**Product**
A self-propelled twin-boom rig that drills blast holes in tunnel faces. We sell it to mines and tunnelling contractors, who need two holes drilled at once by one operator.

**Drilling**
- Face 6.5 m wide and 5.5 m high, square corners, from one set-up
- Holes 45 mm across and at least 3.6 m deep
- At each drill: 15 kW of percussion, 600 N m at 200 rev/min, 18 kN of thrust
- Occasional holes upward for roof bolts
- Uses the customer's steel: R38 shank thread, 39 mm rod 4,310 mm long, SR35 bit

**Moving**
- Travelling size within 16 m long, 2.5 m wide and 3.5 m high
- Mass within 26 t
- Outermost wheel turns within a 7.5 m radius
- 12 km/h on the level; 5 km/h up a 1 in 7 ramp
- All wheels stay on the ground with one of them on a 0.2 m rock

**Site**
- Drills on the mine's 1,000 V three-phase supply, up to 150 m behind the face. No engine exhaust while drilling
- No supply between faces: the rig moves itself there
- Flushing water comes from the mine's main
- Rock dust, mud, dripping water, falling stones

**Operator and safety**
- One seated operator in a closed cabin with falling-object protection to ISO 3449
- Any stop button halts drilling, boom movement and travel without relying on software

**Making it**
- 120 rigs a year
- The maker is a heavy plate fabricator with a machine shop
- It has no stamping or forging presses
- Large welded frames come out a few millimetres off size, and must still go together

# The design

**What the face asks for**

The top corner of the face decides the booms, and the tunnel decides the carrier. I put the boom roots 1,500 mm apart and 1,830 mm up. Each drill steel lies 440 mm outboard of its wrist and 510 mm above it. To drill at 3.25 m out and 5.5 m up, the wrist must then go 2.06 m sideways and 3.16 m up from its root. A boom of 5.3 m does that at 37° of lift and 27° of swing.

Upward holes give the worst bending. With the boom level at full reach, 20 kN acts 5.69 m from the lift axis. That is 114 kN m, on top of about 103 kN m of weight.

**A carrier that bends**

A rigid carrier with this 3,970 mm wheelbase and 30° of wheel lock turns in 3.97 / sin 30° = 7.9 m, which is too wide. I hinge the frame 2,170 mm behind the front axle and let it bend 41°. The outer wheel then runs at (1.80 cos 41° + 2.17) / sin 41° + 1.12 = 6.5 m. Two 100 mm cylinders steer it, rated at 60 kN m.

The rear axle rocks 8° each way, so across the 1,930 mm track one wheel can stand 270 mm higher than the other.

A 120 kW diesel with a powershift gearbox drives both planetary axles. On the ramp, weight and 3% rolling drag ask 39 kN. That is 39 × 0.61 / 20 = 1.2 kN m at the driveline, which is rated at 3.6, and 54 kW at 5 km/h.

The frame sides are 50 mm S355 plate, plasma-cut and welded. Because welding moves them, the hinge forks have 3 mm of end play. The front jack box passes through windows with 6 mm of room all round, closed by welded chocks. The lugs' pin bores are finished in line after welding.

Four jacks carry the rig while it drills. Half its weight on one foot is 113 kN, against 140 rated. With both booms out to one side and drilling upward a foot takes more. That load must be worked out, and larger jacks fitted if it passes 140. The front pair slides out 300 mm a side.

**Two cylinders that lift and swing**

One 125 mm lift cylinder at 250 bar gives 307 kN. On a 0.426 m lever that is 131 kN m, against 217 when drilling upward. It would have to grow to 161 mm, and swing would still need an actuator of its own. Two 125 mm cylinders side by side under the boom give 261 kN m together, and swing it by their difference. They are rated at 190 for moving. The upward drilling load is held by their closed valves.

A second, smaller pair above the boom turns the head. Stroke sensors in all four cylinders let the controller keep the feed parallel. The levers shorten with lift: at 70° the head pair gives an estimated 27 kN m for 23 asked.

Cross links and fork links are sand-cast steel, since shapes with two crossed bores would be awkward to weld up. They turn on ground 42CrMo4 pins, with bronze bushes at the posts and crossed pivots.

**The telescope**

A 200 mm square tube slides 1,600 mm out of a 250 mm one, both with 16 mm walls. At full reach the bronze pads are 610 mm apart. Upward drilling puts about 102 kN m on them: 61 from thrust and 41 from weight. A rear pad then takes 102 / 0.61 = 167 kN. A boom 300 mm shorter would leave 310 mm between the pads and nearly double that, so I accept 3,700 mm closed.

Plain bending in the inner tube is 162 MPa. With the pads pressing on its wall I estimate 255, against a yield of 355. Weight alone gives 145 at full reach, so the fatigue life of the tubes and their welds has still to be worked out. Pad friction at 0.15 is about 55 kN, and the telescope cylinder is rated at 90 going out. Going in it pulls 49 at its 110 bar relief, so the thrust must come off first.

**Wrist and feed**

Two bought helical rotary units roll and tilt the feed. From weight I estimate 15.8 kN m on the roll unit against 17.5, and 15.5 on the tilt unit against 17. Drilling thrust can add 20 × 0.51 = 10 about the tilt axis, so the feed's nose must be braced on the rock while it drills. Larger units would add weight at the end of the boom. They are needed all the same, or an unbraced feed can drop: the tilt unit must hold at least 15.5 + 10 = 25.5 kN m and the roll unit 15.8 + 20 × 0.44 = 24.6, both with something over for the guess in the weights. The wrist must be longer to take them, and the head pair, with 4 kN m in hand at 70°, must then be checked again.

The feed beam is an aluminium extrusion about 200 by 180 mm, with a V rail at each corner. In steel the same section would weigh 2.9 times as much, 6 m out from the lift axis. Folded stainless strips take the wear, and polyamide pads run on them.

A cylinder as long as the hole could push the drill directly, but then nothing would move at half the drill's speed. I need that for the guide in the middle of the steel and for the drum that keeps the hoses taut. So a 63 mm cylinder travels 2,024 mm, and ropes over its sheaves move the drill 4,048. It gives 40 kN at 128 bar, which is 20 kN at the drill.

The ropes are set to 11 kN, so the return rope stays taut at full thrust. Their 8 mm wire runs on 100 mm sheaves, which is tight, but the beam has no room for larger ones. The ropes are wear parts, with tensioners at nose and tail, and a life test must set when they are changed. If the one that pulls forward parts on a raised feed the drill runs down the beam, so its carriage needs a sprung catch that grips when that rope goes slack. It can't work from the return rope, which full thrust leaves with only 11 − 20 / 2 = 1 kN, and it must be tested that pulling hard on jammed steel doesn't trip it.

A 70 mm cylinder slides the whole beam 1,800 mm to set its rubber stinger on the rock. It shortens as the feed goes forward, so only the 1,385 mm² round its 56 mm rod pull. At its 105 bar relief that is 14.5 kN, and its holding valve yields at 130 bar, or 18 kN. Drilling thrust asks 20, and an upward feed 6 more.

**The rock drill**

The piston's driving area exceeds its return area by 518 mm². At 230 bar that is 11.9 kN, or about 10 after losses, and over 30 mm it gives 300 J. At an expected 60 blows a second that makes 18 kW.

A 160 cm³ motor turns the chuck through 46 and 21 teeth. Before losses it needs 125 bar for 700 N m.

Percussion draws 704 mm² × 30 mm × 60 = 76 l/min, or 29 kW. Rotation draws 18 kW before losses. One 75 kW electric pump pack for each boom covers both.

The cylinder and gear housing are 42CrMo4. Piston and gears are case-hardened and ground. Four long M16 rods clamp the rear housings to the gear housing, and dowels keep the bores in line. The splined driver that wears on the shank is bronze, and comes out forwards once the front head is off.

**Power, hoses and stopping**

The reel holds 200 m of cable, and a limit switch stops travel with three turns left. The motor that winds it slips at 1,500 N m, so the cable never feels more than 3.2 kN. That is 30 N/mm² on its phase copper. The cable's maker must confirm this pull, and 111 A with four layers wound on the reel, or it needs a larger section.

Each boom has 24 hydraulic, water and air lines. Bulkheads break the 18 that go on to the head, so a burst length can be changed alone. One hanging loop pays out the telescope, and another the head's movement.

The stop buttons are wired in series. Any of them drops both pump contactors and two relays that feed the diesel and the valves. The axle brakes are applied by springs.

The cabin has six 80 mm box posts and a 10 mm roof, on four captive rubber mounts. Sheet parts are laser-cut, and some then folded on a brake, which needs no stamping tools.

**Order of assembly and service**

The frames are pinned together first. Jacks, axles, diesel, pump packs, reel, cabinet, cabin and hoods follow. Each boom is built apart on its support plate, bolted on last, then wired and hosed. A drill lifts off with its plate after its steel, hoses and four screws are undone. Five flaps open without tools on the daily points.

**Check**

- Face: met. At the top corner the lift cylinder is at 1,847 of 1,920 mm and the head cylinder at 987 of 1,018. At boom height the reach is 10.4 m wide, but the cylinders' strokes cut off the top corners of a much larger face.
- Hole: met, 45 mm and 4.03 m deep with the given steel.
- Thrust: missed as the valves are set. The drill feed gives 20 kN, but the extension cylinder that braces it gives way at 18, with nothing in hand. Its forward relief and holding valve must go up to about 190 bar, which gives 26 kN.
- Rotation, 700 N m at 240 rev/min: met by calculation.
- Percussion, 18 kW expected: to be tested.
- Upward holes: missed for upright ones at this height. The 5.88 m feed cannot stand up under a 5.5 m roof, so bolt holes there must lean about 30°. Whether that will do is a question for the buyer, since upright ones need a shorter feed and steel. Where there is room, the boom bears 20 kN of reaction by calculation. The extension cylinder also has to lift the feed, which leaves only 12 kN of thrust there until its valves are reset. At 190 bar it is just 20, with nothing left to press the stinger on the rock, so a higher setting must be worked out together with the boom's load.
- Travelling size: met, with the feeds drawn back: 14.35 m long, 2.26 m over the hood hinges, 3.14 m to the beacon.
- Mass: met, 23 t.
- Turning: met, 6.5 m. The feeds' noses sweep about 9.7 m.
- Speed: met, 14.9 km/h. Ramp: met by calculation.
- Rock under a wheel: met, 270 mm.
- Supply distance: met for length, about 190 m of usable cable. Drilling without exhaust and moving without a supply: met.
- Water: met, through a booster pump of 200 l/min at 15 bar.
- One operator for two drills: there is one seat, and a panel with two joysticks. Keeping both drills going is to be tried out.
- ISO 3449: to be tested.
- Stopping without software: met.
- Dust, mud and dripping water: wipers and seals to be tested, and the 3 mm hoods under falling stones.
- Shop: met. Frames are welded with room for distortion, and no made part needs stamping or forging.
- Volume: not shown. 120 a year is a rig every two working days, and the welding and machining hours for that must be worked out.

Weak spots remain. In the travel pose each feed lies close beside its boom, and about 4° of head swing brings them together, so the controller must keep them apart. The wrapped hose loops hang nearly to the floor in that pose, and lie on it when the booms drill the lowest holes. The booms must be raised for travel, and that clearance tested. On broken rock the hoses can wear through and burst. No arm can hold them up at every roll, since the feed turns right round the head, so each loop needs a wear sleeve over its wrap, and the sleeve's life must be tested. The rotary units as modelled have only about a tenth in hand over weight alone, and how the larger ones hold the feed under thrust must be tested.

The model that follows doesn't yet have the larger rotary units, the rope catch, the hose sleeves or the higher extension valve settings. No rig can be released without these four, or before the buyer has answered the question about bolt holes.

design.py (build123d, millimetres) builds the pieces and their assembly, and ends with product, the parts list, where each made piece names the folder of its shop programs. Its other words: bodies: what moves as one, the first standing still; joins: how the copies of a body hold; joints: a tree, each at 0 in the pose drawn; stops: copies that meet at the end of a range; loops: pins that close a linkage; couples: gears, screws, belts and cables; cables: drawn only; order: each copy with the way it comes from, and how far; show: about six seconds of the product at work; yearly: how many are made in a year; spec: the ratings, loads, sizes and flows of such a product; drives: what moves each axis; tools: tool points with their payload; harnesses: wires and cables with their ends, holds and runs, cut to length. Part 1 of 8:

FILE: design.py
"""Twin-boom face drilling jumbo: an articulated carrier with cabin, two tripod booms, two rope feeds and two rock drills.

The carrier is laid out in the product's frame, with the front axle at y = 0 and the tail toward +y.
Booms and feeds have frames of their own, with x forward and z up. The drill's z is its steel's axis.
"""
import math
from collections import defaultdict, namedtuple
from functools import cache, wraps

from build123d import *


Pivot = namedtuple("Pivot", "d gap cheek")  # pin, room between the cheeks, thickness of a cheek
Ram = namedtuple("Ram", "bore rod tube closed stroke pin eye tip ball")  # eye, tip: widths at base and rod; ball: 0 for a plain eye
Tripod = namedtuple("Tripod", "base_y base_z reach ball_y ball_z")  # cylinder feet from the swing axis, ball eyes from the lift axis

# Fasteners and fits
PITCH = {3: 0.5, 4: 0.7, 5: 0.8, 6: 1, 8: 1.25, 10: 1.5, 12: 1.75, 16: 2, 20: 2.5, 24: 3}
CLEAR = {3: 3.4, 4: 4.5, 5: 5.5, 6: 6.6, 8: 9, 10: 11, 12: 13.5, 16: 17.5, 20: 22, 24: 25}
PLAY, TIGHT, END_PLAY = 0.1, 0.08, 0.5
WELDED_PLAY = 1.5  # end play where welded plates set the width
PIN_HEAD, RELIEF_R, CAP_T, THRUST_T, WASHER_T = 8, 1.2, 6, 3, 3
CAP_BOLT = {60: 16, 50: 16, 45: 16, 35: 12, 25: 12}
BUSH_SEAT = {160: 180, 60: 70}
PIN_FLAT, PIN_STOP = 1, (10, 30)  # the flat on a pin's head stands so far out from its shank; the bar that it lies against
LARGE_DOWEL, SMALL_DOWEL, DOWEL_FIT = 20, 10, 0.02  # each two diameters long; tight in one piece and free in the other

# Carrier
WHEEL_R, TYRE_W, TRACK, RIM_D = 610, 315, 1930, 610  # 12.00 R24
HINGE_Y, REAR_AXLE_Y, TAIL_Y = 2170, 3970, 6878
STEER, ROCK = 41, 8
FRAME_X, SIDE_T, WEB_T, TAIL_T, BELLY_Z = 450, 50, 20, 40, 370
INSIDE_X, BUMPER_Y = FRAME_X - SIDE_T, TAIL_Y - SIDE_T
BELLY_GUARDS_Y, BELLY_GUARD_L = (1230, 3030), 1060
BELLY_BOLTS = [(s * (FRAME_X - SIDE_T / 2), y) for s in (-1, 1) for y in (-470, 0, 470)]
NOSE_Y, NOSE_Z = -1040, (555, 1015)
NOSE_DECK = [(NOSE_Y, NOSE_Z[1]), (-500, NOSE_Z[1]), (100, 1250)]
WALL_Y, WALL_T, WALL_X, WALL_Z, WALL_NOTCH = 160, 50, 1122, (1250, 2050), (370, 1700)
WALL_BEAM, WALL_BEAM_X = (200, 400, 16), 1070  # takes each boom's 190 kN m to a frame side, with 84 MPa of shear
FRONT_WEBS_Y, REAR_WEBS_Y, STEER_WEB_T = (1200, 1850), (2490, 5220), 40  # rear faces; the webs that the steering pushes on
FRONT_TOP_Z, DECK_Z, DECK_T, DECK_Y, DECK_X = 1130, 1400, 15, 3300, 1115
DECK_TOP = DECK_Z + DECK_T
HINGE_Z, TONGUE_T = (440, 1035), 50
STEER_X, STEER_Z = 300, 840
AXLE_BEAM, AXLE_PAD_X, AXLE_PAD_Z, AXLE_PAD_T, AXLE_NOSE = 180, 430, 100, 30, 370
AXLE_BOLTS = [(x, y) for x in (-55, 55) for y in (-135, 135)]
HUB_X, HUB_D, WHEEL_PCD, WHEEL_DISC_T = 940, 280, 335, 14
WHEEL_BEARING, PINION_BEARING = (200, 780, 880), (110, 200, 280)  # diameter, start and end of each pair of taper rollers
TRUNNION_D, HANGER_Y, HANGER_T, HANGER_R, HANGER_H = 160, 215, 50, 125, 240
HANGER_BOLTS, CRADLE_RIB_X = [(x, 205) for x in (-90, 0, 90)] + [(x, 140) for x in (-90, 90)], 160
JACK_X, JACK_Y, JACK_Z, REAR_JACK_Y = 1280, -900, 600, 4800
JACK_SLIDE, JACK_UP, JACK_DOWN, JACK_BACK = 300, 330, 100, 100
JACK_BOX, JACK_BOX_X, JACK_BEAM, JACK_BEAM_X = (190, 230, 12), 850, (160, 200, 10), 400
JACK_PINS_X, JACK_FOOT_H, WEAR_STRIP = (42, 828), 70, (440, 30, 2.5)
JACK_WINDOW_ROOM, JACK_CHOCK = 6, (140, 35)  # the frame's windows clear the raw section all round, and welded chocks bridge the gap
JACK_BOLTS = [(y, z) for y in (-112, 112) for z in (-90, 90)]
PACK_X, PACK_Y, PACK_Z, PACK_PCD = 780, 2950, 1120, 500  # IEC 250 flange FF500
BELL_T = 20  # the bell housing's flange lies between motor and shelf
MIDSHIP_Y, MIDSHIP_BOLTS = 1720, [(x, y) for x in (-105, 105) for y in (-55, 55)]  # the web under the propeller shaft's bearing
CRANK_Z, GEARBOX_Y, ENGINE_Y, MOUNT_X, MOUNT_Z, MOUNTS_Y = 1130, 3000, 4200, 345, 1000, (3000, 4400, 4850)
REEL_Y, REEL_D, REEL_CORE, REEL_W, REEL_T, REEL_SHAFT = 6020, 1600, 900, 600, 8, 60
PILLOW_X, PILLOW_H, PILLOW_BOLTS, REEL_END_X = 490, 70, 184, 620  # UCP212
HOOD_Z, HOOD_CHAMFER, HOOD_X, HOOD_T, PANEL_T = 2100, 150, 480, 3, 6
HOOD_L = (BUMPER_Y - DECK_Y) / 2
HOOD_BOLTS = (120, HOOD_L / 2, HOOD_L - 120)
STOP_AT, STOP_SCREWS = (DECK_X - 35, 1700), [(0, -45), (0, 45)]
OUTRIGGERS_Y = (DECK_Y + 12, 4640, 5700, 6700)

# Cabin
CAB_X, CAB_Y, CAB_Z, CAB_TOP, POST = 750, (700, 2050), 1210, 3040, 80
CAB_L, CAB_MID = CAB_Y[1] - CAB_Y[0], sum(CAB_Y) / 2
SILL_Z, HEADER_Z, FLOOR_T, ROOF_T, SKIN_T, VISOR = 2040, 2840, 20, 10, 3, 130
CAB_MOUNTS = [(x, y) for x in (-590, 590) for y in (-520, 520)]
CUSHION_D, CUSHION_NECK, CUSHION_SLEEVE, REBOUND_H, REBOUND_WASHER_T = 100, 60, 40, 20, 10
CAB_BOLTS = [(x, y) for x in (-710, 710) for y in (-520, 0, 520)]
LAMP_Z, WORK_LAMPS_X, SPOT_LAMPS_X = 2930, (-580, -190, 190, 580), (-385, 385)
PANE_LAP, LAMP_LEAD_UP, LAMP_BOLTS_UP = 20, 30, 60
CABIN_LAMP_X, CABIN_LAMP_SCREWS, GRAB_Z, GRAB = 590, [(-50, 0), (50, 0)], 2450, (500, 110, 50, 20)  # the handle: length, reach, bend, bar
BEACON_Y, BEACON_SCREWS = 1900, [(-60, 0), (60, 0)]

# Boom
ROOT_X, ROOT_Y, ROOT_Z = 750, -50, 1830
POSE_SWING, POSE_LIFT = 4.2, -6
SWING, LIFT, TELESCOPE, ROLL, TILT = 45, (-45, 70), 1600, 190, 135
LINK, LINK_D = 170, 130  # between the two pins of a cross link, over its barrels
SUPPORT_X, SUPPORT_T = 120, 40
SUPPORT_BOLTS = [(y, z) for y in (-310, 310) for z in (160, -40, -240)] + [(y, z) for y in (-90, 90) for z in (180, -500)]
# At full reach the pads lie 610 apart. Drilling upward at full feed, 102 kN m, puts 200 kN on four front pads and 170 on a rear one:
# 255 MPa in the inner wall and 245 in the outer. Weight alone gives 145
OUTER, INNER, TUBE_WALL, TUBE_CORNER = 250, 200, 16, 24  # hot-finished sections
EAR_REACH, END_T, BOOM_L = 200, 20, 3700
OUTER_X, INNER_X = (EAR_REACH + END_T, 2750), (340, BOOM_L - EAR_REACH - END_T)
TELESCOPE_PINS_X, BOSS_T = (285, 3150), 15
STANDPIPE_Y, STANDPIPE_Z, STANDPIPE_BORE = 35, (61, OUTER / 2 + 20), 18  # the telescope's two ports are led out through the tube's top
BARREL_SHOE_D, BARREL_SHOE_Z, CROSS_TUBE_ROOM = 40, (64, INNER / 2 - TUBE_WALL - 1.5), 3  # room for the tubes' raw bores
REAR_PAD_X, ADJUSTER_X, ADJUSTER_PITCH, ADJUSTER_D, ADJUSTER_H = 435, 2645, 104, 56, 30
REAR_PAD, REAR_PAD_T, PAD_SHIM_T, PAD_DOWELS_Y, PAD_NIPPLE_X = (180, 150), 8, 0.8, (-57, 57), 390
MOUTH, MOUTH_T, WIPER_T, MOUTH_RIB_X = 320, 15, 8, 2520
MOUTH_BOLTS = [(y, z) for y in (-140, 0, 140) for z in (-140, 0, 140) if y or z]
ROOT_PIVOT, HEAD_PIVOT, HINGE_PIVOT = Pivot(60, 160.5, 40), Pivot(60, 160.5, 25), Pivot(60, 56, 40)  # 3 of play lets both hinge forks go on
LINK_W = ROOT_PIVOT.gap - WELDED_PLAY - 2 * THRUST_T  # over a cross link's faces
# With the boom up 70 degrees and the feed level and run out, each cylinder puts 130 kN along its post, and the swing pins take twice that.
# That bends the lugs with 250 MPa at most and presses the bushes with 75 MPa at the root and 95 at the head, half of it at 45 degrees.
LIFT_POST, HEAD_POST, YOKE_T, POST_BARREL_D = Pivot(60, 160.5, 50), Pivot(60, 130.5, 40), 30, 110  # both swing pins are the lift posts'
HEAD_POST_Z = LIFT_POST.gap / 2 + LIFT_POST.cheek + HEAD_POST.gap / 2
LIFT_TRIPOD, HEAD_TRIPOD = Tripod(250, 430, 1500, 170, 230), Tripod(190, HEAD_POST_Z, 800, 165, 175)
LIFT_SADDLE_T, HEAD_SADDLE_T = 20, 15
LIFT_LUG_H, HEAD_LUG_H = LIFT_TRIPOD.ball_z - OUTER / 2 - LIFT_SADDLE_T, HEAD_TRIPOD.ball_z - INNER / 2 - HEAD_SADDLE_T
ARCH_X, ARCH_W, ARCH_H, ARCH_R, ARCH_D, SHELF_T = 450, 510, 200, 150, 25, 10
BULKHEAD, BULKHEAD_T, BULKHEAD_PITCH, BULKHEADS_X = (280, 168), 40, 44, (860, 2370, 2970)  # the last is on the inner tube
LOOP_BULKHEAD_Z, DROPS = -100, (65, 100, 135)  # the second bulkhead lies flat; the others' elbows stand out so far, from the lowest row up
# Hoses by their outside diameter: DN6, DN10, DN12, DN16 and DN19 keep the oil under 8 m/s at each axis's full speed
LINE_D = {"outer head": 14, "inner head": 14, "air": 14, "roll": 17, "tilt": 17, "lift": 20, "feed": 20, "extension": 20,
          "impact": 25, "return": 25, "rotation": 25, "water": 25, "telescope": 27}
BOOM_ROWS = {50: ("outer head", "outer head", "roll", "roll", "inner head", "inner head"), 94: ("feed", "feed", "tilt", "tilt", "extension", "extension"),
             138: ("air", "water", "rotation", "rotation", "return", "impact")}
BOOM_PORTS = [(use, BULKHEAD_PITCH * (k - 2.5), z) for z, row in BOOM_ROWS.items() for k, use in enumerate(row)]
PORT_PITCH, SMALL_PORT_PITCH = 36, 26  # room for the 27 hexagon of M20 x 1.5, and the 19 of M14 x 1.5
STUDS = {14: 12, 20: 14, 27: 16}  # ISO 9974-2 stud lengths
PORT_FORMS, SPOT_DEPTH, PORT_SEAL_T = {14: (1.5, 23), 20: (1.5, 29), 27: (2, 38)}, 1, 1.5  # ISO 9974-1 ports: pitch and spot face of each thread
LIFT_FORK, LIFT_BALL = Pivot(50, 72, 26), Pivot(50, 60, 20)
HEAD_FORK, HEAD_BALL = Pivot(35, 48, 33), Pivot(35, 44, 15)
OUTER_PIVOT, INNER_PIVOT = Pivot(45, OUTER, BOSS_T), Pivot(45, INNER, BOSS_T)
HOLDER_PIVOT, JACK_PIVOT = Pivot(35, 90, 12), Pivot(35, JACK_BOX[1] - 2 * JACK_BOX[2], JACK_BOX[2])

# Wrist, along x from the head's swing axis and outboard from the roll axis
HEAD_PLATE_X, HEAD_PLATE_T, HEAD_PLATE_LOW, ROLL_L, WRIST_T, TILT_X = 80, 50, -160, 425, 40, 730
HEAD_PLATE_TOP, HEAD_PLATE_Y, HEAD_PORTS_Y, YOKE_R, ROLL_SENSOR = 300, 250, 70, 52, (170, 270, 150)  # the sensor: rear, front, its sockets' height
HEAD_PLATE_CLAMPS = [(-180, 10), (180, 10)]  # for the screws that hold it on the mill
ROLL_PCD, ROLL_SHAFT_PCD, ROLL_VALVE_Z, TILT_PCD, TILT_SHAFT_PCD = 286, 160, -158, 205, 146
TILT_D, TILT_IN, TILT_CAP = 156, -135, 90
TILT_PAD, TILT_BLOCK_Z, TILT_BLOCK_H, TILT_BLOCK_SCREWS = 83.5, TILT_IN + 55, 20, (-15, 35)
CHEEK_Y, CHEEK_T, TILT_BARREL_D, TILT_OUT = 90, 50, 248, 363
ENCODER_SCREWS, CAP_PCD = [(-35, 0), (35, 0)], 112
JUNCTION, JUNCTION_Y, JUNCTION_Z = (80, 50, 50), 85, -380  # the blocks at which the lift cylinders' hoses start
# Dowels pass the wrist's torque: 22 kN m is 220 MPa of shear in the roll shaft's four, without any friction
ROLL_DOWELS, ROLL_SHAFT_DOWELS, TILT_DOWELS, TILT_SHAFT_DOWELS = (ROLL_PCD, 2, 0.25), (ROLL_SHAFT_PCD, 4), (TILT_PCD, 2, 0.25), (TILT_SHAFT_PCD, 2)
FEED_OUT, STEEL_UP = 440, 510  # the steel from the roll axis

# Feed, along x from the beam's tail, with the steel at z = 0
FEED_L, HOLE_DEPTH, EXTENSION = 5882, 4048, 1800
FEED_HOME, POSE_EXTENSION = -3260, {-1: 900, 1: 750}  # the beam's tail from the tilt axis when drawn back; how far each feed is out
BEAM_X, BEAM_Z, NOSE_T = (20, 5740), -230, 20
RAIL_Y, RAIL_Z, RAIL, STRIP_T = 82, 72, 18, 1  # middle and half diagonal of the four V rails
STRIPS = 5  # butted lengths on each rail
STRIP_L = (BEAM_X[1] - BEAM_X[0]) / STRIPS
BEAM_WALL, BEAM_FLOOR, BEAM_BOTTOM = (62, 74), (-48, -40), (-82, -70)
RAILS = [(y, z) for y in (-RAIL_Y, RAIL_Y) for z in (-RAIL_Z, RAIL_Z)]
SHOE_L, SHOE_H, SHOE_BOLT, SHOE_BOLTS = 200, 28, 46, (-65, 65)  # pad holders, from the middle of their rail
CARRIAGE_W, CARRIAGE_T = 306, 20
CARRIAGE_Z = BEAM_Z + RAIL_Z + SHOE_H
STINGER_Z, STINGER_D, STINGER_T, DISC_D, DISC_T = -205, 236, 25, 250, 10
FRONT_GUIDE_X, FRONT_GUIDE_D, MIDDLE_GUIDE_X, MIDDLE_GUIDE_D, GUIDE_T, GUIDE_SEAT = 5735, 140, 3626, 110, 40, 80
GUIDE_FOOT_T, GUIDE_BOLT_UP, GUIDE_FOOT_BOLTS = 10, 28, [(-45, -35), (-45, 35)]
DRUM_X, DRUM_R, DRUM_HOSES_Z, DRUM_AIR_Z, HOSE_D = 190, 172, (-72, -38, -4, 30, 64), 92, LINE_D["impact"]
DRUM_CARRIAGE_X, GUIDE_CARRIAGE_X, SLED_L = 170, 3516, 270
SADDLES_X, SADDLE_T, SADDLE_BOLTS, SPIGOT_D, FEED_RAM_Z = (270, 3405), 40, (-16, 16), 65, BEAM_Z + 13
SHEAVES_X, SHEAVE_R, ROPE_D = (100, 3500), 50, 8  # compacted eight-strand rope, 65 kN; the sheaves fill the beam's channel
SHEAVE_HUB, SHEAVE_SEAT, SHEAVE_H = 30, 47, 46  # a spacer fills the rest of the fork, above at the front and below at the rear
SHEAVE_PIN_D, SHEAVE_PIN_HEAD, FORK_T = 25, 6, 12  # 34 kN at peak press 11 mm of the front fork's bore with 125 MPa
# The ropes are set to 11 kN, so the return rope stays taut at full feed. That takes 35 of the tensioners' 130 mm, and bedding in up to 62
TERMINAL_L, TAKE_UP, TENSIONER_STUD = 75, 80, 120
SHEAVE_RIM, KEEPER_T, KEEPER_SCREWS = 2 * SHEAVE_R + 2.5 * ROPE_D, 20, [(-55, -54), (-55, 54)]
RETURN_ROPE_Z, PULL_ROPE_Z = CARRIAGE_Z - SHEAVE_HUB / 2, CARRIAGE_Z - SHEAVE_H + SHEAVE_HUB / 2
DRILL_CARRIAGE_X, DRILL_SHOES_X, ROPE_LUG_X, ROPE_LUG_L = (465, 1150), (590, 1040), 560, 130
HOLDER_SHOES_X, HOLDER_PIN_X, ANCHOR_X, ANCHOR_T, ROD_PORTS = (-215, 1100), 1100, 350, 20, 90
ANCHOR_DOWELS, NUT_PLATE_T = [(-90, 0), (90, 0)], 15  # they pass the extension's 40 kN into the beam's bottom with 85 MPa
ANCHOR_BOLTS = [(x, y) for x, _ in ANCHOR_DOWELS for y in (-42, 42)]
DRILL_PLATE_T, DRILL_PLATE_DOWELS = 20, [(840, -55), (840, 55)]
DOWEL_SLOT = 2  # the plate's second dowel seat is so much longer than wide, toward the first
DRILL_PLATE_SCREWS = [(630, 102), (1045, 102), (700, -127), (930, -127)]  # y is outboard; a key reaches each from above
HOLDER_TOP = STEEL_UP + BEAM_Z - RAIL_Z - SHOE_H - CARRIAGE_T
EXTENSION_Z = STEEL_UP + BEAM_Z + BEAM_BOTTOM[0] - ANCHOR_T - HEAD_LUG_H
MAST_X, MAST_T, MAST_POST_T, MAST_TOP, MAST_BOLTS = 3300, 12, 40, 80, (-70, 70)
MAST_HOLES = [(205, -35), (285, -35), (245, -10), (212, 28), (278, 28)]
MAST_AIR, MAST_PAIRS, FEED_PORTS_Y = (245, 58), [(176, BEAM_Z), (220, BEAM_Z)], 40
MANIFOLD_X, MANIFOLD_T, MANIFOLD_SCREWS_Y, ADAPTER_H, ADAPTER_BORE = DRILL_CARRIAGE_X[0] + 4, 40, (75, 110), 9, 12
MANIFOLD_EDGE, CLAMPS_X, CLAMP_H, CLAMP_SCREWS = DRUM_R - 36, (2850, 2150, 1350, 550), 56, (-33, 33)
RING_AT, RING_D, MAST_AIM = (180, 280, -140), 150, (370, -480)  # the hose ring, ahead of the mast and inboard; where the mast's elbows point

# Rock drill, along z from the back head's rear face; x is outboard
DRILL_X, BODY_D, BODY_FLAT, SIDE_BOLT_PCD = 560, 166, 75, 138
CYLINDER_Z, MIDDLE_Z, GEARS_Z, COVER_Z, FRONT_Z, DRILL_END = 40, 290, 470, 550, 590, 820
DRILL_BOLTS = [(x, z) for x in (-20, 20) for z in (130, 430)]
# Percussion at 230 bar. The front chamber (186 mm2) is always under pressure and throws the piston back. After 15 mm the
# front land uncovers the pilot hole, the plunger moves back, and the rear chamber (704 mm2) gets pressure: 10 kN net over 30 mm
# give 300 J at some 60 Hz. 9 mm before the blow the waist joins pilot hole and vent, and the oil on the valve pin resets the plunger.
PISTON_D, TAIL_D, LAND_D, CHAMBER_D, GUIDE_D, GUIDE_L = 38, 28, 41, 50, 60, 60
PISTON_Z, LAND_Z, WAIST_Z, CHAMBERS_Z, BLOW = (39.5, 492), (136, 215), (170, 203), (122, 216), 30
RETURN_Z, WORK_Z, VENT_Z, PILOT_Z, PRESSURE_Z, SUPPLY_Z, AIR_Z, WATER_Z = 96, 120, 175, 197, 223, 152, 315, 680
ACCUMULATORS_Z, RETURN_ACCUMULATOR_Z = (341, 427), 156  # two smooth the pressure; the third takes each back stroke's oil
LEAK_Z, GUIDE_RINGS_Z = 20, (8, 32)  # from a piston guide's outer end: what leaks past it goes to the return before it reaches the seal
LEAKS_Z = (CYLINDER_Z + LEAK_Z, MIDDLE_Z - LEAK_Z)
BODY_DOWELS, COVER_DOWELS = [(0, -65), (0, 65)], [(-60, -70), (-60, 70)]  # two in each joint keep the housings' bores in line
# Oil mist enters behind the damper and has one way out: along the piston, across both faces of the chuck bushing, through the roots
# of the driver's splines and the stop ring to the weep holes
MIST_GROOVE, SPLINE_TIP_R, SPLINE_ROOT_R = (5, 2), 23.5, 24.5
WATER_FACE, WEEP_Z, GEAR_NIPPLE_Z, GUIDE_NIPPLE_Z = 52.5, 618.5, 530, 748
SAE_A_PILOT, NEEDLE_D, NEEDLE_L, JOURNAL_D, BEARING_SHIM_T = (82.55, 6.35), 37, 20, 30, 1
PORT_Y, PORT_D, VENT_Y, LEAK_Y, GALLERY_Y, GALLERY_D = 13, 18.5, 16, 19, 22, 12.5  # return on the +y side, pressure on the -y side
VALVE_X, VALVE_D, VALVE_L, VALVE_PIN_D, VALVE_STROKE = 48, 20, 164, 14, 20
PORT_FACE, ELBOW_REACH, ELBOW_OUT, ELBOW_AIM = BODY_FLAT - SPOT_DEPTH, 96, 40, 0.55  # the elbows reach past the accumulators
AIR_ELBOW_REACH, AIR_BORE = 35, 6
DRILL_PORTS = {"impact": (PORT_FACE, -PORT_Y, PRESSURE_Z), "return": (PORT_FACE, GALLERY_Y, PRESSURE_Z), "water": (WATER_FACE, 0, WATER_Z)}
DRILL_LINES = {s: (*("impact", "return")[::s], "rotation", "rotation", "water", "air") for s in (-1, 1)}  # on each feed's drum, from below
# The damper's step (1,020 mm2) holds the shank forward with 23 kN against the feed's 20 kN, and yields to the recoil
DAMPER_D, DAMPER_Z, DAMPER_GIVE, BUSHING_D, SHANK_FLOAT = 70, (324, 339), 4, 50, 5
SEAL_D, SEAL_L, RING_ROOM, FACE_RING_ROOM = 48, 10, 2.4, 2  # O-rings of 3 and 2.5 are squeezed 20 %
VALVE_RING_D, GALLERY_RING_D, TAIL_ROOM_Z = 28, 18, 3
MODULE, CHUCK_TEETH, PINION_TEETH, TEETH_Z, BACKLASH = 3, 46, 21, (510, 548), 0.15
PINION_X = -MODULE * (CHUCK_TEETH + PINION_TEETH) / 2
BEARING_D, BEARING_BORE, BEARING_T, BEARINGS_Z = 110, 80, 20, (480, 574)  # 32916
DRIVER_AF, DRIVER_Z, CHIP_ROOM, CHUCK_SEAL = 58, (512, FRONT_Z - END_PLAY), 10, (95, 8)  # 700 N m press the driver's flanks with 17 MPa
# The piston can lie 0.02 off centre in its pressed-in guides, and its land has 0.045 all round
GUIDE_TIGHT, STEM_PLAY, LAND_PLAY = 0.02, 0.04, 0.09
CUP_SEAT, NEEDLE_SEAT, GEAR_CASE = BEARING_D - 0.05, NEEDLE_D - 0.03, 88
COVER_BOLTS, FRONT_PCD, DRIVE_HEX = [(x, y) for x in (-120, 68) for y in (-68, 68)], 136, 22
SHANK_Z, SHANK_L, SHANK_D, COUPLING_L, STEEL_L, STEEL_D, BIT_D = 492, 435, 38, 170, 4310, 39, 45  # R38 threads

# Cylinders
LIFT_RAM = Ram(125, 70, 145, 1180, 740, 50, 70, 36, 75)
HEAD_RAM = Ram(100, 45, 116, 600, 418, 35, 46, 26, 54)
TELESCOPE_RAM = Ram(110, 80, 127, TELESCOPE_PINS_X[1] - TELESCOPE_PINS_X[0], TELESCOPE, 45,
                    *(tube - 2 * (TUBE_WALL + CROSS_TUBE_ROOM) for tube in (OUTER, INNER)), 0)
EXTENSION_RAM = Ram(70, 56, 80, HOLDER_PIN_X - FEED_HOME - ANCHOR_X - EXTENSION, EXTENSION, 35, 89, 43, 0)
STEER_RAM = Ram(100, 50, 116, 830, 425, 50, 59, 59, 0)
SPREAD_RAM = Ram(50, 30, 60, JACK_PINS_X[1] - JACK_PINS_X[0] - JACK_SLIDE, JACK_SLIDE, 35, 200, 179, 0)
RAM_BASE, RAM_PISTON, RAM_GLAND = 20, 36, 40

S355, S235, CRMO, CASE_STEEL = "structural steel S355", "mild steel S235", "alloy steel 42CrMo4", "case-hardening steel 16MnCr5"
ALUMINIUM, BRONZE, STAINLESS = "aluminium 6061-T6", "phosphor bronze", "stainless steel 304"
YELLOW, DARK, GREY, BLACK = "#edc812 paint", "#35363a paint", "#77787c paint", "#18181b paint"
ZINC, BRIGHT, RUBBER = "zinc steel", "ground steel", "black rubber"

X, Y, Z = Vector(1, 0, 0), Vector(0, 1, 0), Vector(0, 0, 1)
SIDES, CUT = (-1, 1), Mode.SUBTRACT


# ---------------------------------------------------------------- The list of pieces

PIECES = {}
FEATURES = defaultdict(list)  # holes, profiles and folds of the piece in hand; its programs are written from them
Bore = namedtuple("Bore", "kind d at way depth blind pitch")


def listed(**entry):
    """Enters a piece in the list under its function's name, with the threads that its features give it."""
    def enter(function):
        name = function.__name__.removeprefix("make_").replace("_", " ").capitalize()
        PIECES[name] = dict(entry) if "bought" in entry else {"folder": function.__name__.removeprefix("make_"), **entry}

        @cache
        @wraps(function)
        def maker():
            FEATURES.clear()
            piece = function()
            piece.features, piece.material = defaultdict(list, FEATURES), entry.get("material", "")
            if FEATURES["threads"]:
                PIECES[name]["threads"] = FEATURES["threads"]
            return piece
        maker.piece = name
        return maker
    return enter


def made(material, finish):
    return listed(material=material, finish=finish)


def bought(what, finish, kg, material="steel"):
    return listed(bought=what, finish=finish, material=material, grams=round(kg * 1000))


# ---------------------------------------------------------------- Sketches and features

def at(origin, z_dir=Z, x_dir=None):
    return Plane(Vector(origin), x_dir=x_dir, z_dir=z_dir).location


def circle_of(pcd, count, start=0.5):
    """Points on a bolt circle, the first one start of a pitch from the x axis."""
    return [(pcd / 2 * math.cos(a), pcd / 2 * math.sin(a)) for a in (2 * math.pi * (k + start) / count for k in range(count))]


def grid(width, length):
    return [(x * width / 2, y * length / 2) for x in SIDES for y in SIDES]


def outline(*corners):
    """A sketch through corners (x, y), or (x, y, radius) where they are rounded."""
    with BuildSketch() as sketch:
        Polygon(*[c[:2] for c in corners], align=None)
        for x, y, radius in (c for c in corners if len(c) == 3):
            fillet(sketch.vertices().sort_by_distance((x, y, 0))[0], radius)
    return sketch.sketch


def symmetric(*corners):
    """The corners of the right half, followed by those of the left."""
    return [*corners, *((-c[0], *c[1:]) for c in reversed(corners))]


def panel(x0, x1, y0, y1, radius=0):
    return outline(*[(x, y, radius) if radius else (x, y) for x, y in ((x0, y0), (x1, y0), (x1, y1), (x0, y1))])


def centred(width, length, radius=0):
    return panel(-width / 2, width / 2, -length / 2, length / 2, radius)


def lug_outline(radius, foot, reach):
    """An eye round the origin, with flanks that run to a foot at x = -reach."""
    turn = math.atan2(foot / 2, -reach) - math.acos(radius / math.hypot(reach, foot / 2))
    x, y = radius * math.cos(turn), radius * math.sin(turn)
    with BuildSketch() as sketch:
        with BuildLine():
            Polyline((x, y), (-reach, foot / 2), (-reach, -foot / 2), (x, -y))
            ThreePointArc((x, -y), (radius, 0), (x, y))
        make_face()
    return sketch.sketch


def hexagon(across):
    with BuildSketch() as sketch:
        RegularPolygon(across / 2, 6, major_radius=False)
    return sketch.sketch


def rod(d, a, b, mode=Mode.ADD):
    a, b = Vector(a), Vector(b)
    with Locations(at((a + b) / 2, b - a)):
        Cylinder(d / 2, (b - a).length, mode=mode)


def block(xs, ys, zs, radius=0, mode=Mode.ADD):
    extrude(Plane.XY.offset(min(zs)) * panel(*sorted(xs), *sorted(ys), radius), abs(zs[1] - zs[0]), mode=mode)


def turned(*corners, on=Plane.XY):
    """Revolves a half section of corners (diameter, z), or (diameter, z, chamfer), about the z of a plane."""
    points, section = [Vector(c[0] / 2, c[1]) for c in corners], []
    for k, (corner, point) in enumerate(zip(corners, points)):
        beside = (points[k - 1], points[(k + 1) % len(points)])
        section += [point + (other - point).normalized() * corner[2] for other in beside] if len(corner) == 3 else [point]
    FEATURES["profile"] = [(p.X, p.Y) for p in section]
    revolve(on.location * (Plane.XZ * outline(*FEATURES["profile"])), Axis(on.origin, on.z_dir))


def sleeve(outside, inside, z0, z1, edge=0.5):
    turned((inside, z0, edge), (outside, z0, edge), (outside, z1, edge), (inside, z1, edge))


def round_groove(pitch_radius, z, radius):
    """A groove for a rope or hose, open to the outside."""
    with BuildSketch(Plane.XZ) as section:
        SlotCenterPoint((pitch_radius + 2 * radius, z), (pitch_radius, z), 2 * radius)
    revolve(section.sketch, Axis.Z, mode=CUT)
    FEATURES["grooves"].append((pitch_radius, z, radius))


def ring_groove(bottom_d, z, width=4):
    """A square groove for an O-ring, a circlip or a liquid, open to the outside."""
    revolve(Plane.XZ * panel(bottom_d / 2, bottom_d, z - width / 2, z + width / 2), Axis.Z, mode=CUT)
    FEATURES["slots"].append((bottom_d, z, width))


def box_tube(width, height, wall, length, corner=0):
    corner = corner or 2 * wall
    extrude(centred(width, height, corner), length)
    extrude(centred(width - 2 * wall, height - 2 * wall, corner - wall), length, mode=CUT)
    FEATURES["section"] = {"type": "box", "w": width, "h": height, "wall": wall, "r": corner}


def folded(line, thickness, width):
    """A sheet whose middle follows a line of corners in x and y, bent at 1.5 thicknesses, from z = 0 to width."""
    radius, points = 1.5 * thickness, [Vector(p) for p in line]
    lefts = [Z.cross((b - a).normalized()) for a, b in zip(points, points[1:])]
    faces = {side: [] for side in SIDES}
    for point, before, after in zip(points, lefts[:1] + lefts, lefts + lefts[-1:]):
        turn = before.cross(after).Z
        for side in SIDES:
            p = point + (before + after) * (side * thickness / 2 / (1 + before.dot(after)))
            faces[side].append((p.X, p.Y, radius + thickness * (turn * side < 0)) if abs(turn) > 1e-6 else (p.X, p.Y))
    extrude(outline(*faces[-1], *reversed(faces[1])), width)
    FEATURES["fold"] = (points, thickness, radius, width)


def holes(kind, d, points, depth, way, blind=False, pitch=0):
    """Holes from their mouths along a way. A blind one ends in the drill's point, a bored one starts with a lead-in."""
    core, end = (round(d - pitch, 1), depth + 3 * pitch) if blind else (d, depth)
    mouth = [(d / 2 + 1, 0), (d / 2, 1)] if kind == "bore" else [(d / 2, 0)]
    pilot = [(core / 2, depth), (core / 2, end)] if blind and pitch else []
    with BuildPart() as tool:
        revolve(Plane.XZ * outline((0, 0), *mouth, (d / 2, depth), *pilot, (0, end + 0.3 * core * blind)), Axis.Z)
    with Locations(*[at(p, way) for p in points]):
        add(tool.part, mode=CUT)
    FEATURES["holes"] += [Bore(kind, d, Vector(p), way, depth, blind, pitch) for p in points]


def thread(d, start, end, male=False, pitch=0):
    FEATURES["threads"].append({"male": male, "d": d, "pitch": pitch or PITCH[d], "from": list(Vector(start)), "to": list(Vector(end))})


def drill(d, points, depth, way=Z, blind=False):
    holes("drill", d, points, depth, way, blind)


def bore(d, point, depth, way=-Z):
    holes("bore", d, [point], depth, way)


def tap(d, points, depth, way=Z, blind=False, pitch=0):
    holes("tap", d, points, depth, way, blind, pitch or PITCH[d])
    for p in points:
        thread(d, p, Vector(p) + way * depth, pitch=pitch)


def port(d, points, depth, way=Z, blind=False):
    """ISO 9974-1 ports: a stud's seal bears on the spot face round the thread. One that goes through has a spot face on each side."""
    pitch, face = PORT_FORMS[d]
    holes("spot", face, points, SPOT_DEPTH, way)
    if not blind:
        holes("spot", face, [Vector(p) + way * depth for p in points], SPOT_DEPTH, -way)
    tap(d, [Vector(p) + way * SPOT_DEPTH for p in points], depth if blind else depth - 2 * SPOT_DEPTH, way, blind, pitch)


def dowel_holes(d, points, way=Z, through=0, tight=False):
    """Reamed seats: blind ones take half a dowel."""
    holes("ream", d + (-DOWEL_FIT if tight else DOWEL_FIT), points, through or d + 1, way, blind=not through)


def grease_way(mouth, depth, way, blind=False):
    """The thread of a nipple, and the drilling that leads on from it."""
    tap(8, [mouth], 8, way, blind=True, pitch=1)
    drill(6.5, [mouth], depth, way, blind)


def plate(sketch, thickness):
    with BuildPart() as piece:
        extrude(sketch, thickness)
    return piece.part


def lug(pivot, radius, foot, reach):
    """Its hole is cut 4 small, and bored in line with its fellow's after welding."""
    with BuildPart() as piece:
        extrude(lug_outline(radius, foot, reach), pivot.cheek)
        bore(pivot.d, (0, 0, pivot.cheek), pivot.cheek)
    return piece.part


# ---------------------------------------------------------------- Screws, pins and bushes

# Bolts are of class 10.9 and screws of 12.9; they go in with thread locker, which has no join of its own
HEXAGON = {6: (10, 4), 8: (13, 5.3), 10: (16, 6.4), 12: (18, 7.5), 16: (24, 10), 20: (30, 12.5), 24: (36, 15)}


@cache
def make_bolt(d, length):
    with BuildPart() as bolt:  # ISO 4017
        extrude(hexagon(HEXAGON[d][0]), HEXAGON[d][1])
        rod(d, (0, 0, 0), (0, 0, -length))
    return bolt.part


@cache
def make_screw(d, length):
    with BuildPart() as screw:  # ISO 4762
        rod(1.5 * d + (d <= 10), (0, 0, 0), (0, 0, d))
        rod(d, (0, 0, 0), (0, 0, -length))
        extrude(Plane.XY.offset(d) * hexagon({3: 2.5, 4: 3, 5: 4, 6: 5, 8: 6, 10: 8, 12: 10, 16: 14, 20: 17}[d]), -0.55 * d, mode=CUT)
    return screw.part


@listed(bought="ISO7040 M16")
def make_lock_nut():
    with BuildPart() as piece:
        extrude(hexagon(HEXAGON[16][0]), 14.8)
        turned((0, 10), (22.6, 10), (22.6, 19.6, 1.7), (0, 19.6))
        rod(16, (0, 0, -1), (0, 0, 20), CUT)
    return piece.part


@listed(bought="ISO4032 M12")
def make_rope_nut():
    with BuildPart() as piece:
        extrude(hexagon(HEXAGON[12][0]), 10.8)
        Hole(6)
    return piece.part


def washer(inside, outside, thickness):
    with BuildPart() as piece:
        rod(outside, (0, 0, 0), (0, 0, thickness))
        drill(inside, [(0, 0)], thickness)
    return piece.part


@listed(bought="ISO7089 M16")
def make_large_washer():
    return washer(17, 30, WASHER_T)  # 300 HV


def o_ring(bore_d, cord):
    with BuildPart() as ring:
        Torus((bore_d + cord) / 2, cord / 2)
    return ring.part


def port_plug(d, pitch, length):
    with BuildPart() as plug:
        rod(d, (0, 0, 0), (0, 0, -length))
        extrude(hexagon(min(d // 2, 12)), -length / 2, mode=CUT)
        thread(d, (0, 0, 0), (0, 0, -length), male=True, pitch=pitch)
    return plug.part


@listed(bought="ISO4026 M10x12")
def make_set_screw():
    with BuildPart() as screw:
        rod(10, (0, 0, 0), (0, 0, -12))
        extrude(hexagon(5), -4, mode=CUT)
    return screw.part


def grip(pivot):
    return pivot.gap + 2 * pivot.cheek


GREASE_NIPPLE_D = 8  # thread, major diameter
GREASE_NIPPLE_DEEP = 5.5  # length of the thread
GREASE_NIPPLE_AF = 9  # hexagon, across flats
GREASE_NIPPLE_BODY = 3  # height of the hexagon
GREASE_NIPPLE_ANGLE = 0  # the head's lean from the thread's axis
GREASE_NIPPLE_Z = 3  # height at which the head's axis leaves the thread's
GREASE_NIPPLE_OUT = 0  # along the head's axis to its foot
GREASE_NIPPLE_HEAD = 6.5  # diameter of the head's bead, which the coupler grips


@bought("grease nipple M8x1, DIN 71412 A, straight", ZINC, 0.0044)
def make_grease_nipple():
    lean = math.radians(GREASE_NIPPLE_ANGLE)
    along = (math.sin(lean), 0, math.cos(lean))
    with BuildPart() as nipple:
        Cylinder(GREASE_NIPPLE_D / 2, GREASE_NIPPLE_DEEP, align=(Align.CENTER, Align.CENTER, Align.MAX))
        chamfer(nipple.edges().group_by(Axis.Z)[0], 0.6)
        with BuildSketch():
            RegularPolygon(GREASE_NIPPLE_AF / 2, 6, major_radius=False, rotation=30)  # a flat faces +x
        extrude(amount=GREASE_NIPPLE_BODY)
        with BuildSketch(Plane(origin=(0, 0, GREASE_NIPPLE_Z), x_dir=(along[2], 0, -along[0]), z_dir=(0, -1, 0))):  # half the head
            f = GREASE_NIPPLE_OUT
            Polygon((0, 0), (3, 0), (3, f), (2.45, f + 1.4), (2.45, f + 2.8), (GREASE_NIPPLE_HEAD / 2, f + 3.8), (GREASE_NIPPLE_HEAD / 2, f + 4.9), (1.6, f + 7.5), (0, f + 7.5), align=None)
        revolve(axis=Axis((0, 0, GREASE_NIPPLE_Z), along))
        with Locations(Plane(origin=(0, 0, GREASE_NIPPLE_Z), x_dir=(along[2], 0, -along[0]), z_dir=along).offset(GREASE_NIPPLE_OUT + 7.5)):
            Cylinder(1, 1, mode=Mode.SUBTRACT)
            with Locations((0, 0, -0.9)):
                Sphere(0.9)  # the ball that closes it
        with Locations((0, 0, -GREASE_NIPPLE_DEEP)):
            Cylinder(1.25, GREASE_NIPPLE_DEEP + GREASE_NIPPLE_Z, align=(Align.CENTER, Align.CENTER, Align.MIN), mode=Mode.SUBTRACT)
        thread(GREASE_NIPPLE_D, (0, 0, -GREASE_NIPPLE_DEEP), (0, 0, 0), male=True, pitch=1)
    return nipple.part


def dowel(d):
    with BuildPart() as piece:
        turned((0, -d), (d, -d, d / 10), (d, d, d / 10), (0, d))
    return piece.part


@bought("hardened dowel pin ISO 8734 20 x 40", BRIGHT, 0.097)
def make_large_dowel():
    return dowel(LARGE_DOWEL)


@bought("hardened dowel pin ISO 8734 10 x 20", BRIGHT, 0.012)
def make_small_dowel():
    return dowel(SMALL_DOWEL)


def pin(d, length, locked=False, greased=False, play=PLAY, end_play=END_PLAY):
    """A headed pin; the bolt in its far end draws a cap or a carriage against that end.
    locked: a flat on its head lies against a stop; greased: a drilling leads from its head to the middle of the eye."""
    end = length + end_play
    with BuildPart() as piece:
        turned((0, -PIN_HEAD), (d + 13, -PIN_HEAD, 1), (d + 13, 0), (d - 2.5, 0), (d - 2.5, 2), (d - play, 6), (d - play, end, 1), (0, end))
        fillet(piece.edges().filter_by_position(Axis.Z, 0, 0).filter_by(GeomType.CIRCLE).sort_by(SortBy.RADIUS)[0], RELIEF_R)  # grinding relief
        tap(CAP_BOLT[d], [(0, 0, end)], 24, -Z, blind=True)
        if locked:
            FEATURES["flat"] = -d / 2 - PIN_FLAT
            block((-d, FEATURES["flat"]), (-d, d), (-PIN_HEAD, 1), mode=CUT)
        if greased:
            grease_way((0, 0, -PIN_HEAD), PIN_HEAD + length / 2, Z, blind=True)
            drill(4, [(0, d / 2, length / 2 - 2)], d / 2 - 1, -Y)
    return piece.part


@made(S355, DARK)
def make_pin_stop():
    return plate(centred(*PIN_STOP, 2), PIN_HEAD)


def pin_cap(d, bolt):
    with BuildPart() as cap:
        rod(d, (0, 0, 0), (0, 0, CAP_T))
        drill(CLEAR[bolt], [(0, 0)], CAP_T)
    return cap.part


def bush(d, length):
    """A flanged bush; the flange is the joint's thrust bearing. Its bore closes by the interference when it is pressed in."""
    seat, d = BUSH_SEAT[d], d + TIGHT
    with BuildPart() as piece:
        turned((d, -THRUST_T, 0.5), (seat + 16, -THRUST_T), (seat + 16, 0), (seat + TIGHT, 0), (seat + TIGHT, length, 1), (d, length, 0.5))
    return piece.part


@made(CRMO, BRIGHT)
def make_root_pin():
    return pin(ROOT_PIVOT.d, grip(ROOT_PIVOT), locked=True)


@made(CRMO, BRIGHT)
def make_head_pin():
    return pin(HEAD_PIVOT.d, grip(HEAD_PIVOT), locked=True)


@made(CRMO, BRIGHT)
def make_hinge_pin():
    return pin(HINGE_PIVOT.d, grip(HINGE_PIVOT), locked=True, greased=True)


@made(CRMO, BRIGHT)
def make_lift_post_pin():
    return pin(LIFT_POST.d, grip(LIFT_POST), locked=True)


@made(CRMO, BRIGHT)
def make_lift_fork_pin():
    return pin(LIFT_FORK.d, grip(LIFT_FORK), locked=True, greased=True)


@made(CRMO, BRIGHT)
def make_large_eye_pin():
    return pin(LIFT_BALL.d, grip(LIFT_BALL), locked=True, greased=True)


@made(CRMO, BRIGHT)
def make_head_fork_pin():
    return pin(HEAD_FORK.d, grip(HEAD_FORK), locked=True, greased=True)


@made(CRMO, BRIGHT)
def make_small_eye_pin():
    return pin(HEAD_BALL.d, grip(HEAD_BALL), locked=True, greased=True)


@made(CRMO, BRIGHT)
def make_outer_tube_pin():
    return pin(OUTER_PIVOT.d, grip(OUTER_PIVOT))


@made(CRMO, BRIGHT)
def make_inner_tube_pin():
    return pin(INNER_PIVOT.d, grip(INNER_PIVOT))


@made(CRMO, BRIGHT)
def make_holder_pin():
    return pin(HOLDER_PIVOT.d, grip(HOLDER_PIVOT), end_play=WELDED_PLAY)


@made(CRMO, BRIGHT)
def make_anchor_pin():
    return pin(HEAD_BALL.d, grip(HEAD_BALL))  # the extension cylinder does not swing, so its pins have no stop and no grease


@made(CRMO, BRIGHT)
def make_jack_box_pin():
    return pin(JACK_PIVOT.d, grip(JACK_PIVOT))


@made(S355, ZINC)
def make_large_pin_cap():
    return pin_cap(74, 16)


@made(S355, ZINC)
def make_small_pin_cap():
    return pin_cap(48, 12)


@made(BRONZE, "bronze")
def make_large_bush():
    return bush(60, TONGUE_T)


@made(BRONZE, "bronze")
def make_trunnion_bush():
    seat = BUSH_SEAT[TRUNNION_D]
    with BuildPart() as piece:
        add(bush(TRUNNION_D, HANGER_T))
        ring_groove(seat - 4, HANGER_T / 2, 8)  # the grease finds the hole however the bush is turned
        drill(6, [(seat / 2 - 2, 0, HANGER_T / 2)], 9, -X)
    return piece.part


# ---------------------------------------------------------------- Cylinders

def ram_name(ram, use):
    return f"hydraulic cylinder {ram.bore}/{ram.rod} x {ram.stroke} with load-holding valve, 250 bar, {use}"


def ram_eye(ram, width, way):
    rod(2 * ram.pin, (0, -width / 2, 0), (0, width / 2, 0))
    neck = min(width, ram.rod) / 2 - 2
    block((0, way * (ram.pin + 9)), (-neck, neck), (-0.35 * ram.rod, 0.35 * ram.rod))
    rod(ram.pin, (0, -width, 0), (0, width, 0), CUT)


def gland_x(ram):
    return ram.pin + 8 + RAM_BASE + RAM_PISTON + ram.stroke


def ram_barrel(ram, piped=True):
    """The base pin lies along y at the origin; the rod leaves toward +x. piped: a valve block and a pipe to the gland hang below."""
    base, gland = ram.pin + 8, gland_x(ram)
    floor, mouth, under = base + RAM_BASE, gland + RAM_GLAND, -ram.tube / 2
    with BuildPart() as barrel:
        turned((0, base), (ram.tube, base, 4), (ram.tube, mouth, 3), (ram.rod + PLAY, mouth), (ram.rod + PLAY, gland),
               (ram.bore, gland), (ram.bore, floor), (0, floor), on=Plane.YZ)
        ram_eye(ram, ram.eye, 1)
        if piped:
            block((floor + 40, floor + 120), (-24, 24), (under - 30, under + 4), 4)
            block((gland - 20, gland + 10), (-12, 12), (under - 22, under + 4), 4)
            rod(14, (floor + 100, 0, under - 11), (gland, 0, under - 11))
    return barrel.part


def ram_rod(ram):
    """The rod's pin lies along y at the origin; the piston lies toward -x."""
    tail = ram.pin + 8 + RAM_BASE - ram.closed
    with BuildPart() as piece:
        turned((0, tail), (ram.bore - PLAY, tail), (ram.bore - PLAY, tail + RAM_PISTON), (ram.rod, tail + RAM_PISTON),
               (ram.rod, -ram.pin - 8, 2), (0, -ram.pin - 8), on=Plane.YZ)
        ram_eye(ram, ram.tip, -1)
        if ram.ball:
            Sphere(ram.ball / 2 + PLAY, rotation=(90, 0, 0), mode=CUT)
    return piece.part


def ram_ball(ram, pivot):
    half = (pivot.gap - END_PLAY) / 2
    with BuildPart() as ball:
        Sphere(ram.ball / 2, rotation=(90, 0, 0))
        rod(ram.pin + 7, (0, -half, 0), (0, half, 0))
        rod(ram.pin, (0, -ram.ball, 0), (0, ram.ball, 0), CUT)
    return ball.part


@bought(ram_name(LIFT_RAM, "ball eye, CANopen stroke sensor"), BLACK, 48)
def make_lift_barrel():
    return ram_barrel(LIFT_RAM)


@bought(ram_name(LIFT_RAM, "ball eye, CANopen stroke sensor"), "chrome", 40)
def make_lift_rod():
    return ram_rod(LIFT_RAM)


@bought(ram_name(LIFT_RAM, "ball eye, CANopen stroke sensor"), BRIGHT, 0.7)
def make_lift_ball():
    return ram_ball(LIFT_RAM, LIFT_BALL)


@bought(ram_name(HEAD_RAM, "ball eye, CANopen stroke sensor"), BLACK, 18)
def make_head_barrel():
    return ram_barrel(HEAD_RAM)


@bought(ram_name(HEAD_RAM, "ball eye, CANopen stroke sensor"), "chrome", 9)
def make_head_rod():
    return ram_rod(HEAD_RAM)


@bought(ram_name(HEAD_RAM, "ball eye, CANopen stroke sensor"), BRIGHT, 0.3)
def make_head_ball():
    return ram_ball(HEAD_RAM, HEAD_BALL)


TELESCOPE_UNIT = ram_name(TELESCOPE_RAM, "cross tubes, valve and both ports in its base, inner oil tube, square gland with seats for four shoes")
EXTENSION_UNIT = ram_name(EXTENSION_RAM, "fed through its rod; the valve yields at 130 bar, 50 kN")


@bought(TELESCOPE_UNIT, BLACK, 61)
def make_telescope_barrel():
    gland, seat, pad = gland_x(TELESCOPE_RAM), BARREL_SHOE_Z[0], STANDPIPE_Z[0] + SPOT_DEPTH
    with BuildPart() as barrel:
        extrude(Plane.YZ.offset(gland) * centred(140, 140, 30), 30, both=True)
        rod(TELESCOPE_RAM.bore + 4, (0, 0, 0), (2 * gland, 0, 0), CUT)
        add(ram_barrel(TELESCOPE_RAM, piped=False))
        block((-25, 25), (-58, 58), (25, pad), 4)
        port(27, [(0, s * STANDPIPE_Y, pad) for s in SIDES], 17, -Z, blind=True)
        for way in (Y, Z, -Y, -Z):
            rod(BARREL_SHOE_D, X * gland + way * seat, X * gland + way * INNER, CUT)
    return barrel.part

@made("PA6", "#c9b23a plastic")
def make_barrel_shoe():
    """Carries the telescope's gland on the inner tube's wall, 14 clear of it."""
    d, (z0, z1) = BARREL_SHOE_D + 2 * TIGHT, BARREL_SHOE_Z
    with BuildPart() as shoe:
        turned((0, z0), (d, z0, 1), (d, z1, 3), (0, z1))
    return shoe.part


@bought("long straight adapter M27 x 2, soft-sealed, to 37 degree cone, 315 bar", ZINC, 0.44)
def make_standpipe():
    with BuildPart() as adapter:  # its cone lies in the hose's swivel nut
        extrude(hexagon(32), STANDPIPE_Z[1] - STANDPIPE_Z[0])
        rod(27, (0, 0, 0), (0, 0, -STUDS[27]))
        Hole(STANDPIPE_BORE / 2)
        thread(27, (0, 0, 0), (0, 0, -STUDS[27]), male=True, pitch=PORT_FORMS[27][0])
    return adapter.part


@bought(TELESCOPE_UNIT, "chrome", 115)
def make_telescope_rod():
    return ram_rod(TELESCOPE_RAM)


@bought(EXTENSION_UNIT, BLACK, 23)
def make_extension_barrel():
    return ram_barrel(EXTENSION_RAM)


@bought(EXTENSION_UNIT, "chrome", 34)
def make_extension_rod():
    with BuildPart() as piece:
        add(ram_rod(EXTENSION_RAM))
        block((25, ROD_PORTS - 30), (-19, 19), (-15, 15))
        block((ROD_PORTS - 32, ROD_PORTS), (-PORT_PITCH, PORT_PITCH), (-18, 18), 4)
    return piece.part


@bought(ram_name(STEER_RAM, "plain eyes"), BLACK, 18)
def make_steering_barrel():
    return ram_barrel(STEER_RAM)


@bought(ram_name(STEER_RAM, "plain eyes"), "chrome", 15)
def make_steering_rod():
    return ram_rod(STEER_RAM)


@bought(ram_name(SPREAD_RAM, "cross tubes, hose tails"), BLACK, 8)
def make_spread_barrel():
    return ram_barrel(SPREAD_RAM)


@bought(ram_name(SPREAD_RAM, "cross tubes, hose tails"), "chrome", 6)
def make_spread_rod():
    return ram_rod(SPREAD_RAM)


# ---------------------------------------------------------------- Boom

DRAFT = 0.03  # of the cast links, each way from their parting at z = 0
LINK_NIPPLES = [((0, LINK_D / 2, 0), Y), ((LINK, 0, LINK_D / 2), Z)]


def drafted_barrel(d, height):
    turned((0, -height / 2), (d - DRAFT * height, -height / 2), (d, 0), (d - DRAFT * height, height / 2), (0, height / 2))


def drafted_section(width, height, radius):
    lean = DRAFT * height / 2
    return Plane.YZ * outline(*symmetric((width / 2 - lean, -height / 2, radius), (width / 2, 0), (width / 2 - lean, height / 2, radius)))


def inside_corners(part):
    """The edges at which two faces of a part meet in a sharp hollow."""
    def hollow(edge):
        normals = [face.normal_at(edge @ 0.5) for face in part.faces() if any(edge.is_same(own) for own in face.edges())]
        return normals[0].dot(normals[-1]) < 0.97 and part.is_inside(edge @ 0.5 + (normals[0] - normals[-1]).normalized() * 0.2)
    return part.edges().filter_by(hollow)


def cross_link_body(stock=0):
    """Two crossed barrels and the waist between them; stock is what the casting carries on their four faces."""
    with BuildPart() as link:
        rod(LINK_D, (LINK, -LINK_W / 2 - 2 * stock, 0), (LINK, LINK_W / 2 + 2 * stock, 0))
        if stock:
            extrude(drafted_section(LINK_W + 3 * stock, LINK_D + 10, 2), 2 * LINK, mode=Mode.INTERSECT)
        drafted_barrel(LINK_D, LINK_W + 2 * stock)
        extrude(drafted_section(100, 100, 20), LINK)
        fillet(inside_corners(link.part), 5)
    return link.part


def fork_link_body(post, fork, stock=0):
    """An upright barrel with two cheeks for a cylinder's eye."""
    height, radius = post.gap - WELDED_PLAY - 2 * THRUST_T, max(fork.d, 40)
    with BuildPart() as link:
        extrude(Pos(LINK, 0, 0) * (Plane.XZ * lug_outline(radius, 2 * radius, LINK)), grip(fork) / 2 + 2 * stock, both=True)
        if stock:
            extrude(drafted_section(grip(fork) + 3 * stock, 2 * radius + 10, 2), 2 * LINK, mode=Mode.INTERSECT)
        waist = outline((0, -0.7 * radius), (2 * LINK, -0.7 * radius - LINK), (2 * LINK, 0.7 * radius + LINK), (0, 0.7 * radius))
        extrude(waist, radius + 2, both=True, taper=2, mode=Mode.INTERSECT)
        drafted_barrel(POST_BARREL_D, height + 2 * stock)
        slot = [Plane.XY.offset(z) * panel(LINK - radius - 12 - lean, 2 * LINK, -fork.gap / 2 - lean, fork.gap / 2 + lean, 8 + lean)
                for z, lean in ((-height / 2, DRAFT * height / 2), (0, 0), (height / 2, DRAFT * height / 2))]
        loft(slot, ruled=True, mode=CUT)
        fillet(inside_corners(link.part), 2.5)
    return link.part


def fork_link(post, fork):
    height = post.gap - WELDED_PLAY - 2 * THRUST_T
    with BuildPart() as link:
        add(fork_link_body(post, fork))
        bore(BUSH_SEAT[post.d], (0, 0, height / 2), height)
        bore(fork.d, (LINK, grip(fork) / 2, 0), grip(fork), -Y)
        grease_way(Y * (POST_BARREL_D / 2), (POST_BARREL_D - BUSH_SEAT[post.d]) / 2 + 1, -Y)  # into the room between the two bushes
    return link.part


@made("cast steel", YELLOW)
def make_cross_link():
    with BuildPart() as link:
        add(cross_link_body())
        bore(BUSH_SEAT[60], (0, 0, LINK_W / 2), LINK_W)
        bore(BUSH_SEAT[60], (LINK, LINK_W / 2, 0), LINK_W, -Y)
        for mouth, out in LINK_NIPPLES:
            grease_way(mouth, (LINK_D - BUSH_SEAT[60]) / 2 + 1, -out)
    return link.part


@made("cast steel", YELLOW)
def make_lift_fork_link():
    return fork_link(LIFT_POST, LIFT_FORK)


@made("cast steel", YELLOW)
def make_head_fork_link():
    return fork_link(HEAD_POST, HEAD_FORK)


@made(S355, DARK)
def make_support_plate():
    with BuildPart() as piece:
        extrude(outline(*symmetric((360, -570, 10), (360, 220, 40))), SUPPORT_T)
        drill(CLEAR[24], SUPPORT_BOLTS, SUPPORT_T)
    return piece.part


@made(S355, DARK)
def make_root_lug():
    return lug(LIFT_POST, 70, 340, SUPPORT_X)


@made(S355, DARK)
def make_lift_post_lug():
    return lug(LIFT_POST, 58, 190, SUPPORT_X)


@made(S355, YELLOW)
def make_root_ear():
    return lug(ROOT_PIVOT, 78, 230, EAR_REACH)


@made(S355, YELLOW)
def make_head_ear():
    return lug(HEAD_PIVOT, 70, 180, EAR_REACH)


@made(S355, YELLOW)
def make_outer_end_plate():
    return plate(centred(OUTER + 26, OUTER + 20, 20), END_T)


@made(S355, YELLOW)
def make_inner_end_plate():
    return plate(centred(INNER + 32, INNER + 16, 20), END_T)


def adjuster_places():
    """Four pad adjusters in each wall of the outer tube: the mouth of the hole, and the way out."""
    return [(way * (OUTER / 2) + Z.cross(way) * across + Z * (ADJUSTER_X + along - OUTER_X[0]), way)
            for way in (X, Y, -X, -Y) for along, across in grid(ADJUSTER_PITCH, ADJUSTER_PITCH)]


@made(S355, YELLOW)
def make_outer_tube():
    with BuildPart() as tube:
        box_tube(OUTER, OUTER, TUBE_WALL, OUTER_X[1] - OUTER_X[0], TUBE_CORNER)
        for s in SIDES:
            drill(48, [(s * OUTER / 2, 0, TELESCOPE_PINS_X[0] - OUTER_X[0])], TUBE_WALL, -X * s)
        for point, way in adjuster_places():
            drill(50, [point], TUBE_WALL, -way)
        drill(48, [(s * STANDPIPE_Y, OUTER / 2, TELESCOPE_PINS_X[0] - OUTER_X[0]) for s in SIDES], TUBE_WALL, -Y)
        grease_way((0, OUTER / 2, PAD_NIPPLE_X - OUTER_X[0]), TUBE_WALL, -Y)
    return tube.part


@made(S355, GREY)
def make_inner_tube():
    with BuildPart() as tube:
        box_tube(INNER, INNER, TUBE_WALL, INNER_X[1] - INNER_X[0], TUBE_CORNER)  # the pads' tracks stay bare and are greased
        for s in SIDES:
            drill(48, [(s * INNER / 2, 0, TELESCOPE_PINS_X[1] - INNER_X[0])], TUBE_WALL, -X * s)
        for way in (X, Y, -X, -Y):
            middle = way * (INNER / 2) + Z * (REAR_PAD_X - INNER_X[0])
            dowel_holes(SMALL_DOWEL, [middle + Z.cross(way) * y for y in PAD_DOWELS_Y], -way, TUBE_WALL, tight=True)
    return tube.part


@made(S355, YELLOW)
def make_pin_boss():
    with BuildPart() as boss:
        rod(88, (0, 0, 0), (0, 0, BOSS_T))
        bore(OUTER_PIVOT.d, (0, 0, BOSS_T), BOSS_T)
    return boss.part


PAD_GAP = (OUTER - INNER) / 2 - TUBE_WALL


def pad_frame(thickness):
    """It bears along the tube's two corners; its window holds grease."""
    with BuildPart() as piece:
        extrude(centred(*REAR_PAD, 8), thickness)
        extrude(centred(REAR_PAD[0] - 30, 80, 8), thickness, mode=CUT)
        drill(SMALL_DOWEL + 0.4, [(0, y) for y in PAD_DOWELS_Y], thickness)
    return piece.part


@made(BRONZE, "bronze")
def make_rear_slide_pad():
    return pad_frame(REAR_PAD_T)


@made(STAINLESS, "stainless steel")
def make_pad_shim():
    """Cut from 0.3 to 3 mm sheet, to leave 0.2 a side at the tightest place of the outer tube."""
    return pad_frame(PAD_SHIM_T)
